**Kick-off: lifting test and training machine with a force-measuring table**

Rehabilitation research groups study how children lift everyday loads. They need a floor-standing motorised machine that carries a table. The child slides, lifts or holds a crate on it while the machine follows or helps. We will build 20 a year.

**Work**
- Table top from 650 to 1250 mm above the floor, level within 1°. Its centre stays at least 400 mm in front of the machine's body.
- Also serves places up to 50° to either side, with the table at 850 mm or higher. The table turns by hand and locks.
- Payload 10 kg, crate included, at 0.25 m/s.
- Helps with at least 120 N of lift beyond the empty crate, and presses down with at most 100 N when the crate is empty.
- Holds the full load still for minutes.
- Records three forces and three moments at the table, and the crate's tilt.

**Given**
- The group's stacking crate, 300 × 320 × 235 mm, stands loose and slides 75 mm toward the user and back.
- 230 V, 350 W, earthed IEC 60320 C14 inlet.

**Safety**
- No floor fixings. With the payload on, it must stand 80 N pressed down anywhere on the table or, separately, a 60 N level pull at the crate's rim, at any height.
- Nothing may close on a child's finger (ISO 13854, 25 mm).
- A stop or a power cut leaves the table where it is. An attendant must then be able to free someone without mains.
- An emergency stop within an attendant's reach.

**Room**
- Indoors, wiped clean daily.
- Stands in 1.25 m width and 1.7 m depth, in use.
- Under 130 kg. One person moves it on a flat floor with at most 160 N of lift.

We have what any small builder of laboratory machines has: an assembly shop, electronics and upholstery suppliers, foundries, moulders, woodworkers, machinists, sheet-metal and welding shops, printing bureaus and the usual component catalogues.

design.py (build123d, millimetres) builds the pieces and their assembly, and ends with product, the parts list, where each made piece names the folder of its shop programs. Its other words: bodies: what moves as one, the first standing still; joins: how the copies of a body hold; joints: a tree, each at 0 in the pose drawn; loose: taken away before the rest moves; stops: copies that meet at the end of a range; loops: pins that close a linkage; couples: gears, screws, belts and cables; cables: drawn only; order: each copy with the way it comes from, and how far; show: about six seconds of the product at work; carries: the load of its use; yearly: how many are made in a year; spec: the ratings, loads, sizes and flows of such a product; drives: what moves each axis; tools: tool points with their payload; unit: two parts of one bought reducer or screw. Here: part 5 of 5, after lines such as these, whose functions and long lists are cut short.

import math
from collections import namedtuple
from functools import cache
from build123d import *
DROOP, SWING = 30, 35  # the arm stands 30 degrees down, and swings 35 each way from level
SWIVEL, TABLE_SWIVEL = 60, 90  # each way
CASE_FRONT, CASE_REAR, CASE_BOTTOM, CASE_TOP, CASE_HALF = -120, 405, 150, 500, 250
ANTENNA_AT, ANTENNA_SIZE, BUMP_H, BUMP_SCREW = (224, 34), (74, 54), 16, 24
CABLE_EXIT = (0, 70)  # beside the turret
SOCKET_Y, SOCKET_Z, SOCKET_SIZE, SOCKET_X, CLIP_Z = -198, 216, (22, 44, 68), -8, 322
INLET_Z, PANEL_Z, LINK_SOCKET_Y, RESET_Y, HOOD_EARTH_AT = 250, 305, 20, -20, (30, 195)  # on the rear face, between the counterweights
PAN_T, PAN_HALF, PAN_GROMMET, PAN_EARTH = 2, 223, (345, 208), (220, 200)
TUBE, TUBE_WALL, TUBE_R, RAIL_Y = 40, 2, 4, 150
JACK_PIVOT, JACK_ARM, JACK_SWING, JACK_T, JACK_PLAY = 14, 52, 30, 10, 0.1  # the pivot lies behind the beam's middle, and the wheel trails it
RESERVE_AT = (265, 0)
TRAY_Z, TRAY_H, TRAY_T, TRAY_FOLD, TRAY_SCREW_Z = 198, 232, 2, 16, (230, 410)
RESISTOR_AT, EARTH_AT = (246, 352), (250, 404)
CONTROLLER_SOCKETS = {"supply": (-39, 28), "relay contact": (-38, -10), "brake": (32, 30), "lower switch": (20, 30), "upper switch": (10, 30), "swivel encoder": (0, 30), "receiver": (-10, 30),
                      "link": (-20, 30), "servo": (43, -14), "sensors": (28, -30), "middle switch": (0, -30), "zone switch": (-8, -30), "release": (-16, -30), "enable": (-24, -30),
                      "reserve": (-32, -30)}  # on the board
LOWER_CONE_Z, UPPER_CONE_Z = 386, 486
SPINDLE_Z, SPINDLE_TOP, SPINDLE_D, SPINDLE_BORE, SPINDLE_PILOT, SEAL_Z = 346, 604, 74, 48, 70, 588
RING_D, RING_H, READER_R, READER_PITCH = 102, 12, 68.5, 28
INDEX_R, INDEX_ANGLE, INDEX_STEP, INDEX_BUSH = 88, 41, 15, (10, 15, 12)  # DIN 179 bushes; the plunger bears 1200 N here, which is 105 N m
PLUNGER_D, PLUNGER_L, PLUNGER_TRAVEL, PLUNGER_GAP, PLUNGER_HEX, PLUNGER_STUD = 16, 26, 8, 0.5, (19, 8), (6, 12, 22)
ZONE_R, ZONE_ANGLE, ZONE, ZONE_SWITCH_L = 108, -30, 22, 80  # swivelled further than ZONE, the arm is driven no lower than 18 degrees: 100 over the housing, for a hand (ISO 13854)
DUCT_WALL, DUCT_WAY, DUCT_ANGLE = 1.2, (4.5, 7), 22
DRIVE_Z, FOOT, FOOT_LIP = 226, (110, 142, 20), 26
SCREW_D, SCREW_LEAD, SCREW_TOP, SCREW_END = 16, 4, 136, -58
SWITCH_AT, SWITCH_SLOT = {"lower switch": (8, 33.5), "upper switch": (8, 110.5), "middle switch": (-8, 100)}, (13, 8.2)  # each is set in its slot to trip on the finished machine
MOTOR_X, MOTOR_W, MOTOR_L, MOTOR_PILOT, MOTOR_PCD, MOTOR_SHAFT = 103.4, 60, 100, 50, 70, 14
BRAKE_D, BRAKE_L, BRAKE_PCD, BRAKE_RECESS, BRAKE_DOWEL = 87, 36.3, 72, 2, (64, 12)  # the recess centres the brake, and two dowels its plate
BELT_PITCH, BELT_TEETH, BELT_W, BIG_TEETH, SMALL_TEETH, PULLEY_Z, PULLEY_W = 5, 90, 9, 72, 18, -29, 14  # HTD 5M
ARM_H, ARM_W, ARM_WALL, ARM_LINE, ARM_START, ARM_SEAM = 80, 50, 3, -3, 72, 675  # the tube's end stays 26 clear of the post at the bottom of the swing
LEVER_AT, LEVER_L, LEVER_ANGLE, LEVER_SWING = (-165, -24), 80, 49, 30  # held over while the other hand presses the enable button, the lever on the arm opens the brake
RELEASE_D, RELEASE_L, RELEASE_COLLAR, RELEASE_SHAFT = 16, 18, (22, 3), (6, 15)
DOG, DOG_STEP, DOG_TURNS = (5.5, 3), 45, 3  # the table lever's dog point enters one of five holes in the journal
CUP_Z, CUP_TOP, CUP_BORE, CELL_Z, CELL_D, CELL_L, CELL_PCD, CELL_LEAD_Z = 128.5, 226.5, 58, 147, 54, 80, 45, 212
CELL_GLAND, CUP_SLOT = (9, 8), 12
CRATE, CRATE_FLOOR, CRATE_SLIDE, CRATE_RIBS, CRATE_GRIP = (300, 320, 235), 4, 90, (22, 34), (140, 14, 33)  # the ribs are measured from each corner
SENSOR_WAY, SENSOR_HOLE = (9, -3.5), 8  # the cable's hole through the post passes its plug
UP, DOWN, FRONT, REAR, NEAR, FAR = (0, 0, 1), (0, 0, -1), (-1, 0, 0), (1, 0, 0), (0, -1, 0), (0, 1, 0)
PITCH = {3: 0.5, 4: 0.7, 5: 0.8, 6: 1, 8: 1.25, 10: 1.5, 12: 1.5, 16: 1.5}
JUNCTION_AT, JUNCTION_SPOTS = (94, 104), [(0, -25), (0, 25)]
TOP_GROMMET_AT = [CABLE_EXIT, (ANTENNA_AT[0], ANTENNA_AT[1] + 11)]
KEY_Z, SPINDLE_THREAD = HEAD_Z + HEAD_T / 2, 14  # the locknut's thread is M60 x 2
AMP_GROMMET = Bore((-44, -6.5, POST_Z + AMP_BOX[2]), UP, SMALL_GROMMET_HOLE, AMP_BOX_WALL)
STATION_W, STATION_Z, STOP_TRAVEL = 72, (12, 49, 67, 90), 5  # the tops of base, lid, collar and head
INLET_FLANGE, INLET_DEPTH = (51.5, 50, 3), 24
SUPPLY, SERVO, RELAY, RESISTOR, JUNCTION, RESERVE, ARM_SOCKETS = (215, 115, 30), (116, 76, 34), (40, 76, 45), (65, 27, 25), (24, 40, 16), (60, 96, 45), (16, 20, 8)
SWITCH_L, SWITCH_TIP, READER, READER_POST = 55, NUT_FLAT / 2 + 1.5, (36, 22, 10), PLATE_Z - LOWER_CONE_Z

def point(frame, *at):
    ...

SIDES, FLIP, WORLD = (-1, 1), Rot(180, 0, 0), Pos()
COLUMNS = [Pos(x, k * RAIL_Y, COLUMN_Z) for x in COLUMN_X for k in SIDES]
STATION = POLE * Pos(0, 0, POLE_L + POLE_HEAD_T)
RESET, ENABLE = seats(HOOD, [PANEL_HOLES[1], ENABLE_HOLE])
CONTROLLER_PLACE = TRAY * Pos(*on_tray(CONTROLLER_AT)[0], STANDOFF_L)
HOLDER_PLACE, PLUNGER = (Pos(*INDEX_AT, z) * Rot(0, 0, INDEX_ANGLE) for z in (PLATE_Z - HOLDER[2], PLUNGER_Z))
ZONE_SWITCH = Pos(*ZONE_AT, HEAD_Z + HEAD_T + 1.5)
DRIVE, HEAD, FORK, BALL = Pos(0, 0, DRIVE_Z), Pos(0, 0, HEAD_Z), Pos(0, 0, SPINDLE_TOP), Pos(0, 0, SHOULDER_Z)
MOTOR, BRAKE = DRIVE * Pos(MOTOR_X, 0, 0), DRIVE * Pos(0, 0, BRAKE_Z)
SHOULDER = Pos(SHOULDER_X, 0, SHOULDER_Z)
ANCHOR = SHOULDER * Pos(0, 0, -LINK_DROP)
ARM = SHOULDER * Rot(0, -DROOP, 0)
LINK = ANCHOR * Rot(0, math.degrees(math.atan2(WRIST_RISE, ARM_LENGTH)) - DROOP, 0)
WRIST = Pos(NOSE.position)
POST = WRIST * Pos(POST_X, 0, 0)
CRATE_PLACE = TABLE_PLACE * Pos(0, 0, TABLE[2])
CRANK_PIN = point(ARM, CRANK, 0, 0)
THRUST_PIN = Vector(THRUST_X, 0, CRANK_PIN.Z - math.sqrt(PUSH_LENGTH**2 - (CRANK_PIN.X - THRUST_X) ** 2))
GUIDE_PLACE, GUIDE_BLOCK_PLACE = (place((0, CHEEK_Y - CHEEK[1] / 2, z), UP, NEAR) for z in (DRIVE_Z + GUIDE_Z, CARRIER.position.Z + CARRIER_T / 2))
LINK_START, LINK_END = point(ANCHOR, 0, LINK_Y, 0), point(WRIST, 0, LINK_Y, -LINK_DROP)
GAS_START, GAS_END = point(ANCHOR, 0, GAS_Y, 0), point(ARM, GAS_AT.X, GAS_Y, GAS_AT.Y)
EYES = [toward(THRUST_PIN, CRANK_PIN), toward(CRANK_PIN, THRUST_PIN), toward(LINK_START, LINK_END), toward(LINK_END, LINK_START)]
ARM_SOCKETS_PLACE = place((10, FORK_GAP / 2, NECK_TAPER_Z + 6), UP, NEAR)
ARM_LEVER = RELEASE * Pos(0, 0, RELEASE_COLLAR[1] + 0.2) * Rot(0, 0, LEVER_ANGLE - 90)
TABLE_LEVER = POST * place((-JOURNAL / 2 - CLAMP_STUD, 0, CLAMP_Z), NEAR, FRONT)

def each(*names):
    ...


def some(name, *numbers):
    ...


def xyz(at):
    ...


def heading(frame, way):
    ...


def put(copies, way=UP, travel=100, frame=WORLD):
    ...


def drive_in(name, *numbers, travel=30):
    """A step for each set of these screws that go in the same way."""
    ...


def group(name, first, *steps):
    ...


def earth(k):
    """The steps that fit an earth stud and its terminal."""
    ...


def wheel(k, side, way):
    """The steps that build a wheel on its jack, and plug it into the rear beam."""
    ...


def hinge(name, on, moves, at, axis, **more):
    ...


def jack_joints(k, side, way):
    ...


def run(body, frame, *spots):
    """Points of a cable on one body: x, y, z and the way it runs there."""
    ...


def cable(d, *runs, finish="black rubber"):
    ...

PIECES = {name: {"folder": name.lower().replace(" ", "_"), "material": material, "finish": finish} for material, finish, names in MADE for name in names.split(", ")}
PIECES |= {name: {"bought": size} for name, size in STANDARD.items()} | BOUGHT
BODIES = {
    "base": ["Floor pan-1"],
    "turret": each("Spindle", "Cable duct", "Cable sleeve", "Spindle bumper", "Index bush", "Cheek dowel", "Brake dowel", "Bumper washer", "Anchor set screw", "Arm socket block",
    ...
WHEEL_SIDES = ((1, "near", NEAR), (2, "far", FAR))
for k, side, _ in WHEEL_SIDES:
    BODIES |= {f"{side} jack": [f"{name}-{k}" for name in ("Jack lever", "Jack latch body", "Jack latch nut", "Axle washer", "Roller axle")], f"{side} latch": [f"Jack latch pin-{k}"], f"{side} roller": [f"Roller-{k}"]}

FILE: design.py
JOINS = {
    "weld": [*[(copy, "Floor pan-1") for copy in each("Bearer", "Rail")], *[(f"Column-{k + 1}", f"Rail-{k % 2 + 1}") for k in range(len(COLUMNS))], *zip(each("Column cap"), each("Column")),
             *zip(each("Bearer"), 2 * each("Rail")), *zip(each("Front leg", "Rear leg"), each("Bearer")), *zip(each("Front leg", "Rear leg"), some("Front beam", 1, 1) + some("Rear beam", 1, 1)),
             *[(copy, "Rear beam-1") for copy in each("Heel bar")], ("Stop pole-1", "Pole foot-1"), ("Pole head-1", "Stop pole-1")],
    "press": [("Swivel buffer-1", "Stop peg-1"), *zip(each("Clevis pin"), each("Thrust tube", "Arm root")), *[(copy, "Floor pan-1") for copy in each("Hatch nut", "Pan nut")],
              *zip(each("Earth stud"), each("Tray", "Hood", "Floor pan")), *zip(each("Jack stop pin"), each("Wheel box")), *[(copy, "Hood-1") for copy in each("Hood nut")], *zip(each("Lug insert"), each("Cover lug")),
              *[(copy, "Tray-1") for copy in each("Board standoff", "Tray nut")], *[(copy, "Bearing seat-1") for copy in each("Turret bearing cup")], *[(copy, "Knuckle-1") for copy in each("Wrist bush")],
              *[(copy, "Drive head-1") for copy in each("Index bush")], *[(copy, "Guide cheek-1") for copy in each("Cheek dowel")], *[(copy, "Drive foot-1") for copy in each("Brake dowel")],
              ("Wrist pin-1", "Nose-1"), ("Upper bush-1", "Post-1"), ("Lower bush-1", "Post-1"), ("Table stop pin-1", "Table spindle-1"), ("Mains plug-1", "Mains inlet-1")],
    "glue": [("Stroke bumper-1", "Drive foot-1"), *[(lug, f"Side cover-{k // 3 + 1}") for k, lug in enumerate(each("Cover lug"))], ("Turret sleeve-1", "Turret collar-1"), ("Encoder magnet-1", "Shoulder shaft-1"), ("Receiver-1", "Hood-1"),
             ("Nose-1", "Arm tube-1"), ("Nose boot-1", "Nose-1"), *zip(each("Rod end"), 2 * each("Push rod") + 2 * each("Levelling rod")), *zip(each("Heel cover"), each("Heel bar")), ("Bumper washer-1", "Stroke bumper-1"),
             ("Spindle bumper-1", "Spindle-1"), ("Cable duct-1", "Spindle-1"), ("Cable sleeve-1", "Drive head-1"), ("Swivel knob-1", "Pull rod-1"), ("Slot guard-1", "Levelling rod-1"), ("Arm socket block-1", "Fork-1"), ("Table tie screw-1", "Table spindle-1")]}

ORDER = [
    {"put": ["Floor pan-1"]}, put(each("Bearer"), DOWN), put(each("Front leg", "Rear leg"), DOWN), put("Front beam-1", DOWN), put("Rear beam-1", FRONT), put(each("Heel bar"), REAR, 190),
    put(each("Rail")), put(each("Column")), put(each("Column cap")), *drive_in("Hatch nut"), *drive_in("Pan nut"), *earth(3),
    put(each("Heel cover"), REAR, 130), put(each("Heel foot"), DOWN, 50), put("Toe-1", NEAR), put("Toe-2", FAR),
    *wheel(*WHEEL_SIDES[0]), *wheel(*WHEEL_SIDES[1]),
    *drive_in("Plug screw"), put(each("Rubber foot"), DOWN), put("Reserve supply-1"), *drive_in("Reserve screw"),
    group("turret", "Top plate-1", put("Bearing seat-1"), *drive_in("Seat bolt"), put(["Turret bearing cup-2", "Turret bearing cone-2"]),
          group("spindle", "Spindle-1", put("Cable duct-1", UP, 260)), put("@spindle", UP, 160), put("Bearing spacer-1", DOWN, 130),
          put(["Turret bearing cup-1", "Turret bearing cone-1"], DOWN), put(each("Reader post"), DOWN), put("Swivel encoder ring-1", DOWN),
          put("Swivel encoder reader-1", DOWN), *drive_in("Reader screw"), put("Spindle key-1", REAR),
          group("lock", "Plunger holder-1", put(each("Index plunger body", "Index plunger pin"))), put("@lock", DOWN), *drive_in("Holder screw"),
          group("head", "Drive head-1", put(each("Index bush")), put("Stop peg-1"), put("Peg screw-1", DOWN), put("Swivel buffer-1")), put("@head", DOWN), put("Turret locknut-1", DOWN),
          put("Cable sleeve-1", FRONT, 30), put("Spindle bumper-1", DOWN, 30),
          group("drive", "Drive foot-1", put(each("Brake dowel"), DOWN), put("Stroke bumper-1"), put("Bumper washer-1"), put("Screw bearing shim-1", DOWN), put(["Screw bearing outer-1", "Screw bearing inner-1"], DOWN),
                group("carriage", ["Guide rail-1", "Guide block-1"], put("Guide cheek-1", FAR), *drive_in("Cheek dowel"), put("Guide screw-1", NEAR, 30),
                      put(some("Guide screw", 2, 3), NEAR, 30) | {"aside": {"Guide block-1": [0, 0, -45]}},
                      put("Nut carrier-1", NEAR), *drive_in("Carrier screw"), put(["Ball screw-1", "Ball nut-1"], DOWN),
                      group("thrust", "Push rod-1", put("Jam nut-1", DOWN, 30, EYES[0]), put(["Rod end-1", "Rod end ball-1"], DOWN, 40, EYES[0]), put("Thrust tube-1", DOWN), put("Clevis pin-1", NEAR),
                            put("Circlip-1", NEAR), put("Circlip-2", FAR)), put("@thrust"), *drive_in("Ball nut screw", travel=35)), put("@carriage"),
                put("Screw locknut-1", DOWN), group("switches", "Switch cheek-1", put(each("Limit switch"), NEAR), put(some("Switch nut", 2, 4, 6), NEAR), put(some("Switch nut", 1, 3, 5), FAR)),
                put("@switches", NEAR), *drive_in("Foot screw"),
                put("Motor plate-1", DOWN), *drive_in("Motor plate screw"), put(["Motor stator-1", "Motor rotor-1"]), *drive_in("Motor washer"), *drive_in("Motor screw"),
                put(["Motor key-1", "Screw key-1"], REAR, 8), put("Motor pulley-1", DOWN), put(["Screw pulley-1", "Slip hub-1"], DOWN), *drive_in("Pulley set screw"), {"put": ["Belt-1"], "in_place": "wound"},
                put(each("Brake spacer"), DOWN), put("Brake plate-1", DOWN), *drive_in("Brake post screw", travel=55), put("Screw key-2", REAR, 8), put(["Brake body-1", "Brake rotor-1"], DOWN), *drive_in("Brake screw", travel=45),
                put("Circlip-5", DOWN, 30)),
          put("@drive", DOWN, 380), *drive_in("Head screw", travel=130),
          put("Switch nut-7", REAR), put("Zone switch-1"), put("Switch nut-8"),
          put("Stop peg-2", FRONT), put("Stop peg-3", REAR), *drive_in("Peg screw", 2, 3), put("Turret collar-1", UP, 240), *drive_in("Collar screw"), put("Turret seal-1", UP, 130)),
    put("@turret", UP, 320), *drive_in("Top plate bolt"), put("Loom junction-1"), *drive_in("Junction screw"),
    group("hood", "Hood-1", *drive_in("Hood nut"), *earth(2), *drive_in("Grommet", 1, 2, 3), put("Receiver-1"), put("Antenna cap-1"),
          group("socket", "Socket box-1", put("Socket-1"), put("Socket nut-1", DOWN, 14)), put("@socket", FRONT), put("Cable clip-1", FRONT), *drive_in("Cap screw"),
          put(["Mains inlet-1", "Socket-2", "Reset button-1"], REAR), *drive_in("Inlet screw"), put(["Socket nut-2", "Reset button nut-1"], FRONT, 30),
          put("Enable button-1", FRONT), put("Enable button nut-1", REAR, 30)),
    put("@hood", UP, 560), *drive_in("Hood screw"), put("Ballast-1", NEAR, 200), put("Ballast-2", FAR, 200), *drive_in("Ballast bolt", travel=65),
    group("electrics", "Tray-1", put(each("Board standoff", "Tray nut"), NEAR), *earth(1), put(each("Power supply", "Servo drive", "Safety relay", "Braking resistor", "Controller board"), FAR), *drive_in("Supply screw"),
          *drive_in("Module screw"), *drive_in("Board screw")),
    put("@electrics", FAR), *drive_in("Tray screw"), put("Grommet-4", DOWN),
    group("knob", "Pull rod-1", put("Swivel knob-1")), put("@knob", UP, 120), put("Turret sleeve-1", UP, 220), group("fork", "Fork-1", put("Arm socket block-1", REAR)), put("@fork", UP, 120), *drive_in("Fork screw"),
    put("Jam nut-2", DOWN, 30, EYES[1]), put(["Rod end-2", "Rod end ball-2"], DOWN, 40, EYES[1]),
    group("arm", "Arm tube-1", put(each("Release switch", "Arm lever"), NEAR), {"put": ["Release switch nut-1"], "path": [heading(ARM, (0, 17, 0)), heading(ARM, (120, 0, 0))]},
          group("wrist", "Knuckle-1", *drive_in("Wrist bush"),
                group("rod", "Levelling rod-1", *[step for k in (3, 4) for step in (put(f"Jam nut-{k}", DOWN, 30, EYES[k - 1]), put([f"Rod end-{k}", f"Rod end ball-{k}"], DOWN, 40, EYES[k - 1]))]),
                put("@rod", FAR), put("Eye screw-1", FAR)),
          put("Nose-1", FRONT, 150, ARM), *drive_in("Nose screw"), put("@wrist", FRONT, 760, LINK), put("Wrist pin-1", NEAR), put("Nose boot-1", DOWN, 100, ARM),
          group("spring", "Spring block-1", put(["Gas spring rod-1", "Gas spring tube-1"], REAR, 30, ARM), put("Spring pin-1", FAR)),
          put("@spring", REAR, 400, ARM), *drive_in("Arm screw", 5, 6),
          group("root", "Arm root-1", put("Arm collar-1", UP, 100, ARM), put("Arm collar screw-1", FAR)), put("@root", REAR, 200, ARM), *drive_in("Arm screw", 1, 2, 3, 4),
          {"put": ["Slot guard-1"], "path": [heading(LINK, (0, 0, -4.5)), heading(LINK, (130, 0, 0))]}),
    put("@arm", (-1, 0, 0.6), 150), put(["Shoulder bearing outer-1", "Shoulder bearing inner-1"], NEAR), put(["Shoulder bearing outer-2", "Shoulder bearing inner-2"], FAR),
    put("Shoulder shaft-1", NEAR), put("Shoulder locknut-1", FAR), put("Encoder magnet-1", FAR),
    put("Anchor pin-1", NEAR), put("Anchor set screw-1", REAR), put("Clevis pin-2", NEAR), put("Circlip-3", NEAR), put("Circlip-4", FAR),
    put("Bearing cap-1", NEAR), put("Encoder cup-1", FAR), *drive_in("Bearing cap screw"),
    put("Shoulder encoder-1", FAR), *drive_in("Encoder screw"),
    group("post", "Post-1", put("Lower bush-1"), put("Upper bush-1"),
          group("table", "Table spindle-1", put("Table stop pin-1", DOWN), put("Load cell-1"), *drive_in("Load cell screw"), put("Table plate-1"), *drive_in("Table plate screw"),
                group("top", "Table-1", *drive_in("Table insert")), put("@top"), *drive_in("Table screw")),
          put("@table"), put("Table thrust washer-1", DOWN), put("Table tie screw-1", DOWN), put("Drag knob-1", REAR, 30)),
    put("@post", FRONT), *drive_in("Post screw", travel=45), put("Amplifier block-1", FRONT), *drive_in("Amplifier block screw"),
    put("Amplifier board-1", FRONT), *drive_in("Amplifier board screw"), put("Amplifier box-1", FRONT), put("Small grommet-1", UP, 15), *drive_in("Amplifier box screw"), put("Table lever-1", FRONT),
    # The ball is closed once the table has been levelled at the anchor pin
    put("Near ball half-1", NEAR), put("Far ball half-1", FAR), *drive_in("Ball half screw"), put("Neck screw-1", FAR),
    group("crate", "Crate-1", put("Inertial sensor-1", UP, 250), *drive_in("Inertial sensor screw")), put("@crate"),
    group("near cover", "Side cover-1", put(some("Cover lug", 1, 2, 3), FAR), *drive_in("Lug insert", 1, 2, 3, travel=10)), put("@near cover", NEAR),
    group("far cover", "Side cover-2", put(some("Cover lug", 4, 5, 6), NEAR), *drive_in("Lug insert", 4, 5, 6, travel=10)), put("@far cover", FAR), *drive_in("Cover screw"),
    group("pole", "Pole foot-1", put("Stop pole-1"), put("Pole head-1"), put(each("Stop station base", "Stop station lid", "Stop button")), *drive_in("Stop station screw")), put("@pole", FAR), *drive_in("Pole bolt"),
    put("Hatch-1", DOWN, 30), *drive_in("Hatch screw"), put("Hatch plug-1", DOWN, 30), *drive_in("Plug", travel=12), put("Mains plug-1", REAR)]

FACE, DUCT_X = RAIL_Y + TUBE / 2 + TRAY_T, (DUCT_WAY[0] - SPINDLE_BORE) / 2  # the tray's face, and the middle of the duct's channel


def over_tray(x, *end):
    """A lane over the tray's top edge and down in front of the electrics."""
    return run("base", WORLD, (x, 125, 452, FAR), (x, 185, 452, FAR), (x, 228, 410, DOWN), (x, 228, 340, DOWN), *end)


def plug(socket):
    return xyz(point(CONTROLLER_PLACE, *CONTROLLER_SOCKETS[socket], 4))


def to_controller(socket):
    return over_tray(plug(socket)[0], (*plug(socket), NEAR))


def swivel_loop(y, x):
    """A hanging loop from the turret, which takes up its swivel."""
    return run("turret", WORLD, (122, y, 350, REAR)) + run("base", WORLD, (200, y, 310, (1, 0, -0.5)), (255, y, 355, UP), (x + 12, y + 60, 436, (-0.3, 1, 0.6)))


def from_panel(y):
    """Forward between the counterweights, and up in front of them."""
    return run("base", WORLD, (335, y, 325, (-1, 0, 0.6)), (298, y + 25, 400, (-0.3, 0.4, 1)), (285, y + 70, 452, (-0.2, 1, 0.3)))


# Cables are tied to the tray's flange and the drive head, and the load cell's lead keeps its slack in the amplifier box; ties and slack are left out
# Mains, 230 V 2 A: inlet with switch and fuse -> power supply; the earth goes to a stud on the hood, on to a stud on the tray, and from there to the supply and a stud on the frame.
# 24 V 14.6 A, from the supply: controller board (fused there, 2 A), and safety relay (stop button on two channels, reset button).
# 24 V switched, from the relay's contacts: servo drive (motor 11 A rated, and limited by the drive to 9 A up and 3 A down; motor encoder; braking resistor).
# Brake, 24 V 0.9 A: board's fuse -> relay's contact -> servo drive's ready contact -> coil -> board's transistor. A stop, a drive fault or a silent bus drops it, and a Zener diode lets it fall in at once.
# 24 V reserve, 40 s, charged from the board: reserve -> enable button -> arm's lever -> coil -> two transistors in series. With both hands the brake is opened after a stop or a power cut, and the
# drive's shorted windings let the arm move only slowly. The second transistor follows the middle and zone switches, which the reserve then feeds, and the controller watches each contact for sticking.
# 24 V 0.5 A, from the board: three limit switches and the zone switch, which are wired through to the drive's limit inputs. Down needs the upper switch, and the middle or the zone switch.
# 5 V 0.5 A, from the board's regulator: swivel encoder, receiver (I2C), tilt sensor, and by the front socket, the junction and the fork's socket block the shoulder encoder and the amplifier board,
# which excites the load cell's six bridges. RS-485: board -> servo drive, board -> sensors, and board -> link socket.
# On the board the supply's lead has a JST VH plug, the reserve's an XA and the upper switch's a PH, which fit no other socket; the rest are XH.
CABLES = [
    cable(7, run("base", WORLD, (442, -10, INLET_Z, REAR), (480, -15, 200, DOWN), (490, -40, 60, DOWN), (530, -110, 3.5, (1, -1, 0)), (640, -170, 3.5, REAR))),
    cable(4.5, run("base", WORLD, (439, LINK_SOCKET_Y, PANEL_Z, REAR), (470, 35, 255, DOWN), (480, 75, 50, DOWN), (520, 120, 2.3, (1, 0.6, 0)), (640, 170, 2.3, REAR)), finish="red plastic"),
    cable(5, run("base", WORLD, (CASE_REAR - INLET_DEPTH, 0, INLET_Z, FRONT), (360, 0, INLET_Z + 6, (-1, 0, 0.7))), from_panel(0),
          run("base", WORLD, (265, 165, 452, (-0.3, 1, 0)), (235, 205, 425, (-1, 0.4, -0.8)), (183, FACE + 18.5, 408, FRONT)), finish="grey rubber"),
    cable(3, run("base", WORLD, (CASE_REAR - INLET_DEPTH, 10, INLET_Z, FRONT), (360, 20, 240, (0, 0.5, -1)), (385, 28, 228, REAR), (401, HOOD_EARTH_AT[0], HOOD_EARTH_AT[1] + 17, DOWN)), finish="green plastic"),
    cable(3, run("base", WORLD, (400, HOOD_EARTH_AT[0], HOOD_EARTH_AT[1] + 17, UP), (385, 38, 265, (-0.6, 0, 1))), from_panel(36),
          run("base", WORLD, (288, 175, 450, FAR), (288, 198, 425, DOWN), (267, FACE + 2, EARTH_AT[1], FRONT)), finish="green plastic"),
    cable(3, run("base", WORLD, (267, FACE + 4, EARTH_AT[1], REAR), (300, 196, 360, DOWN), (290, 196, 185, (-0.4, 0, -1)), (PAN_EARTH[0] + 17, PAN_EARTH[1], CASE_BOTTOM + 2, FRONT)), finish="green plastic"),
    cable(3, run("base", WORLD, (263, FACE + 4, EARTH_AT[1], FAR), (240, 196, 398, FRONT), (183, FACE + 17.5, 394, FRONT)), finish="green plastic"),
    cable(6, run("base", WORLD, (183, FACE + 19, 328, REAR), (215, 200, 328, REAR), (244, 204, 300, DOWN)), finish="red plastic"),
    cable(4, run("base", WORLD, (183, FACE + 18, 314, REAR), (200, 206, 304, (1, 1, -1)), (*plug("supply"), NEAR)), finish="red plastic"),
    cable(6, run("base", WORLD, (232, 210, 262, FRONT), (160, 208, 262, FRONT), (110, 198, 262, FRONT)), finish="red plastic"),
    cable(4, run("base", WORLD, (232, 202, 244, FRONT), (*plug("relay contact"), NEAR)), finish="red plastic"),
    cable(4, run("base", WORLD, (*plug("servo"), FAR), (110, 200, 240, FRONT)), finish="grey rubber"),
    cable(4, run("base", WORLD, (60, 206, 280, FAR), (85, 238, 310, (1, 0, 1)), (220, 238, 352, REAR), (250, 197, 352, NEAR)), finish="grey rubber"),
    cable(7, run("turret", WORLD, (MOTOR_X - 4, -18, DRIVE_Z + MOTOR_L, UP)), swivel_loop(-18, 120), over_tray(120, (96, 206, 280, NEAR)), finish="orange rubber"),
    cable(5, run("turret", WORLD, (MOTOR_X, -6, DRIVE_Z + MOTOR_L, UP)), swivel_loop(-6, 132), over_tray(132, (102, 206, 246, NEAR)), finish="grey rubber"),
    cable(4, run("turret", WORLD, (0, -BRAKE_D / 2, 172, NEAR), (24, -84, 205, UP), (52, -80, 310, (0.4, 0.4, 1)), (74, -32, 336, (1, 1.4, 0.1))), swivel_loop(4, plug("brake")[0]), to_controller("brake")),
    *[cable(3, run("turret", WORLD, (x, -SWITCH_TIP - SWITCH_L, DRIVE_Z + z, NEAR), (x + 22, -96, DRIVE_Z + z, REAR), (62, -22, 341, (1, 1.5, 0.1)), (92, y + 4, 343, (1, 0.2, 0.1))), swivel_loop(y, plug(socket)[0]), to_controller(socket))
      for (socket, (x, z)), y in zip(SWITCH_AT.items(), (12, 20, 28))],
    cable(3, run("base", ZONE_SWITCH, (0, 0, ZONE_SWITCH_L, UP), (25, 15, ZONE_SWITCH_L + 20, (1, 1, 0))), run("base", WORLD, (175, 60, 465, (0.2, 1, -0.1))), to_controller("zone switch")),
    cable(3.5, run("base", WORLD, (0, READER_R + 5.5, 381, FAR), (20, 112, 392, (1, 0.7, 0.5)), (140, 116, 405, REAR), (178, 104, 432, UP)), to_controller("swivel encoder")),
    cable(3, run("base", WORLD, (ANTENNA_AT[0], ANTENNA_AT[1] - 7, 507, FAR), (*TOP_GROMMET_AT[1], 496, DOWN), (205, 85, 460, (-0.4, 1, -0.3))), to_controller("receiver")),
    cable(4, run("base", WORLD, (393, LINK_SOCKET_Y, PANEL_Z, FRONT)), from_panel(LINK_SOCKET_Y), to_controller("link"), finish="grey rubber"),
    cable(3, run("base", WORLD, (385, RESET_Y, PANEL_Z, FRONT)), from_panel(RESET_Y), over_tray(256, (256, 206, 300, DOWN))),
    cable(4, run("base", WORLD, (RESERVE_AT[0], 35, CASE_BOTTOM + RESERVE[2], UP), (262, 90, 260, (0, 0.4, 1)), (255, 105, 420, UP)), to_controller("reserve"), finish="red plastic"),
    cable(5, run("base", STATION, (-24, 0, 0, DOWN), (-20, 0, -120, DOWN), (-15, 0, -260, DOWN), (-15, -8, -520, DOWN)),
          run("base", WORLD, (340, 268, 170, (0.6, 0, -1)), (358, 240, 108, NEAR), (*PAN_GROMMET, 146, UP), (*PAN_GROMMET, 165, UP), (305, 206, 240, FRONT), (272, 204, 240, FRONT))),
    cable(4, run("base", WORLD, (CASE_FRONT + SOCKET_X, SOCKET_Y, 238, DOWN), (-132, SOCKET_Y, 222, DOWN), (-118, SOCKET_Y, SOCKET_Z - 8, REAR), (-98, -170, 200, FAR), (-98, 170, 200, FAR), (-40, 216, 222, REAR),
                 (110, 216, 226, REAR), (*plug("sensors"), NEAR)), finish="grey rubber"),
    cable(3, run("base", WORLD, (JUNCTION_AT[0] + 12, 104, 456, REAR), (160, 106, 456, (1, 0.2, 0))), to_controller("release"), finish="grey rubber"),
    cable(3, run("base", ENABLE, (0, 0, -20, DOWN)), run("base", WORLD, (-88, -140, 345, DOWN), (-104, -120, 230, (-0.1, 0.6, -1)), (-106, -80, 208, FAR), (-106, 170, 208, FAR), (-40, 224, 230, REAR), (110, 224, 234, REAR),
                 (*plug("enable"), NEAR)), finish="grey rubber"),
    cable(5, run("base", WORLD, (JUNCTION_AT[0] - 12, 96, 458, FRONT), (25, 90, 472, (-1, -0.4, 0.4)), (*CABLE_EXIT, 499, UP), (15, 57, 512, (1, -1, 0)), (37, 30, 503, (0.7, -1, 0)), (47, -6, 502.6, NEAR),
                 (36, -48, 502.6, (-0.55, -1, 0)), (10, -80, 502.6, (-0.8, -1, 0)), (-42, -130, 500.3, (-1, -0.9, -0.22)), (-93, -172, 472.3, (-1, -0.8, -1)), (-122.8, SOCKET_Y + 2, 400, (0, -0.1, -1)),
                 (-123.2, SOCKET_Y, 340, DOWN), (-123.6, SOCKET_Y, 308, DOWN), (CASE_FRONT + SOCKET_X, SOCKET_Y, 284, DOWN))),
    # Close under the table the load cell's lead has a loop, which takes up the table's swivel
    cable(4.5, run("table", POST, (-CELL_D / 2 - CELL_GLAND[1], 0, CELL_LEAD_Z, FRONT), (-66, 0, CELL_LEAD_Z, FRONT), (-86, 20, CELL_LEAD_Z, FAR), (-66, 40, CELL_LEAD_Z, REAR),
                   (-46, 20, CELL_LEAD_Z, NEAR), (-49, -1, 190, DOWN)), run("wrist", POST, (*AMP_GROMMET.at, DOWN), (-46.5, -7, 73, (-0.2, 0, -1)), (-47.8, -5, 60, DOWN))),
    # The arm's three leads plug into the socket block in the fork; one cable goes on from there, down the duct in the spindle and out through the drive head
    cable(3.5, run("wrist", POST, (-49, 7, 11, DOWN), (-49, 7.5, 6, DOWN), (-39.5, *SENSOR_WAY, REAR), (-2, *SENSOR_WAY, REAR), (22, 12, -13, (1, 0.2, -0.6)), (46, 15, -20, REAR)),
          run("arm", ARM, (-665, 15.8, 7, REAR), (-615, 15.8, 7, REAR), (-330, 17.5, -2, REAR), (-160, 15.6, -4, REAR), (-75, 15.6, -11, REAR)),
          run("turret", ANCHOR, (0, 15.5, 11.5, REAR), (20, 15, -4, (0.5, 0, -1))), run("turret", ARM_SOCKETS_PLACE, (-4, 10, 4, NEAR)), finish="grey rubber"),
    cable(3, run("arm", ARM, (LEVER_AT[0] + RELEASE_D / 2, -12, LEVER_AT[1], REAR), (-125, -14, -23, REAR), (-ARM_START, -16.6, -24, REAR), (-55, -17.3, -21, (1, 0, 0.3))),
          run("turret", ANCHOR, (0, -17, 11.5, REAR), (21, -15, -5, (0.5, 0, -1)), (25, -15, -26, (-0.3, 0, -1)), (10, -3, -42, FAR)), run("turret", ARM_SOCKETS_PLACE, (-8, 0, 4, REAR)), finish="grey rubber"),
    cable(3.5, run("turret", WORLD, (-8, 45, 693, (0.5, 0, -1)), (-1, 42, 680, (0.2, -0.5, -1)), (0, 28, 671, NEAR), (3, 17, 670, (0.8, -1, -0.3))), run("turret", ARM_SOCKETS_PLACE, (4, 10, 4, NEAR)), finish="grey rubber"),

    cable(4, run("turret", ARM_SOCKETS_PLACE, (0, -10, 4, NEAR)), run("turret", WORLD, (-8, 12, 616, (-1, -0.5, -0.4)), (DUCT_X, 0, 600, DOWN), (DUCT_X, 0, 490, DOWN), (DUCT_X, 0, 376, DOWN), (-33, 0, KEY_Z - 2, FRONT), (-48, 0, KEY_Z, FRONT)),
          run("base", WORLD, (-85, 15, 395, (-0.2, 0.6, 1)), (-55, 95, 412, (1, 1, 0)), (5, 130, 436, UP), (45, 122, 468, REAR), (JUNCTION_AT[0] - 12, 112, 458, REAR)), finish="grey rubber")]

product = {
    "name": "Lifting test and training arm",
    "yearly": 20,
    "pieces": PIECES,
    "bodies": BODIES,
    "joins": [[a, b, how] for how, pairs in JOINS.items() for a, b in pairs],
    "joints": [
        hinge("swivel", "base", "turret", (0, 0, UPPER_CONE_Z), UP, range=[-SWIVEL, SWIVEL], holds_by=["Index plunger pin-1", f"Index bush-{SWIVEL // INDEX_STEP + 1}"], after={"swivel lock": PLUNGER_TRAVEL}),
        hinge("shoulder", "turret", "arm", SHOULDER.position, FAR, range=[DROOP - SWING, DROOP + SWING]),
        hinge("wrist", "arm", "wrist", WRIST.position, FAR),
        hinge("table swivel", "wrist", "table", point(POST, 0, 0, CUP_Z), UP, range=[-TABLE_SWIVEL, TABLE_SWIVEL], holds_by=["Table lever-1", "Table spindle-1"], after={"table clamp": -360 * DOG_TURNS}),
        hinge("rod anchor", "turret", "levelling rod", LINK_START, FAR),
        hinge("crank", "arm", "push rod", CRANK_PIN, FAR),
        {"name": "stroke", "type": "slide", "on": "turret", "moves": "carriage", "at": xyz(GUIDE_BLOCK_PLACE.position), "axis": UP},
        hinge("screw", "turret", "screw", DRIVE.position, UP),
        hinge("motor", "turret", "rotor", MOTOR.position, UP),
        hinge("spring anchor", "turret", "gas rod", GAS_START, FAR),
        {"name": "spring stroke", "type": "slide", "on": "gas rod", "moves": "gas tube", "at": xyz(GAS_END), "axis": xyz((GAS_END - GAS_START).normalized())},
        {"name": "swivel lock", "type": "slide", "on": "base", "moves": "swivel knob", "at": xyz(PLUNGER.position), "axis": UP, "range": [0, PLUNGER_TRAVEL]},
        hinge("brake release", "arm", "arm lever", ARM_LEVER.position, FAR, range=[0, LEVER_SWING], holds_by="hand"),
        # The table's lever screws right out; its range is the turns that free the dog point
        {"name": "table clamp", "type": "screw", "on": "wrist", "moves": "table lever", "at": xyz(TABLE_LEVER.position), "axis": REAR, "pitch": PITCH[8], "range": [-360 * DOG_TURNS, 0]},
        *jack_joints(*WHEEL_SIDES[0]), *jack_joints(*WHEEL_SIDES[1]),
        # The crate only stands on the table, and is slid toward the user and away
        {"name": "crate", "type": "slide", "on": "table", "moves": "crate", "at": xyz(CRATE_PLACE.position), "axis": REAR, "range": [-CRATE_SLIDE, CRATE_SLIDE], "loose": True},
        {"name": "stop button", "type": "slide", "on": "base", "moves": "stop button", "at": xyz(point(STATION, 0, 0, STATION_Z[2])), "axis": DOWN, "range": [0, STOP_TRAVEL]}],
    "stops": [{"joint": "swivel", "at": k * SWIVEL, "between": ["Swivel buffer-1", peg]} for k, peg in zip(SIDES, some("Stop peg", 2, 3))]
             + [{"joint": "table swivel", "at": k * TABLE_SWIVEL, "between": ["Table stop pin-1", "Post-1"]} for k in SIDES]
             + [{"joint": f"{side} jack", "at": at, "between": [f"Jack lever-{k}", f"Jack stop pin-{k}"]} for k, side, _ in WHEEL_SIDES for at in (0, JACK_SWING)],
    "loops": [{"between": pair, "at": xyz(at), "axis": FAR} for pair, at in ((["levelling rod", "wrist"], LINK_END), (["push rod", "carriage"], THRUST_PIN), (["gas tube", "arm"], GAS_END))],
    "couples": [{"follows": "screw", "drive": "stroke", "ratio": -360 / SCREW_LEAD, "between": ["Ball screw-1", "Ball nut-1"], "unit": True},
                {"follows": "motor", "drive": "screw", "between": ["Motor pulley-1", "Screw pulley-1"], "belt": "Belt-1", "ratio": BIG_TEETH / SMALL_TEETH}],
    # 0.64 N m at 11 A, a belt of 4 : 1, a lead of 4 and a crank of 40, at an efficiency of 0.85, with the arm level: the drive's 9 A give 112 N m, and the slip hub passes 2.1 N m, or 119 at the arm.
    # The gas spring carries the empty arm, and the motor the payload.
    "drives": [{"joint": "shoulder", "by": ["Motor stator-1", "Motor rotor-1"], "rated": 112, "peak": 119, "speed": 30, "brake": True}],
    "tools": [{"on": "Table-1", "at": xyz(CRATE_PLACE.position), "payload_kg": 10}],
    "carries": [{"on": ["Table-1"], "newtons": 100}],
    "cables": CABLES,
    "order": ORDER,
    "show": [{"move": {"crate": -CRATE_SLIDE}, "seconds": 0.6}, {"move": {"crate": CRATE_SLIDE}, "seconds": 0.8}, {"move": {"shoulder": 50, "crate": 0}, "seconds": 1.7},
             {"move": {"swivel lock": PLUNGER_TRAVEL, "table clamp": -360 * DOG_TURNS}, "seconds": 0.6},
             {"move": {"swivel": 2 * INDEX_STEP, "table swivel": -DOG_STEP, "shoulder": 35}, "seconds": 1}, {"move": {"swivel": 0, "table swivel": 0}, "seconds": 0.8},
             {"move": {"shoulder": 0, "swivel lock": 0, "table clamp": 0}, "seconds": 1.2}],
    "spec": {"grams": 112000, "volts": 230, "watts": 350},
}
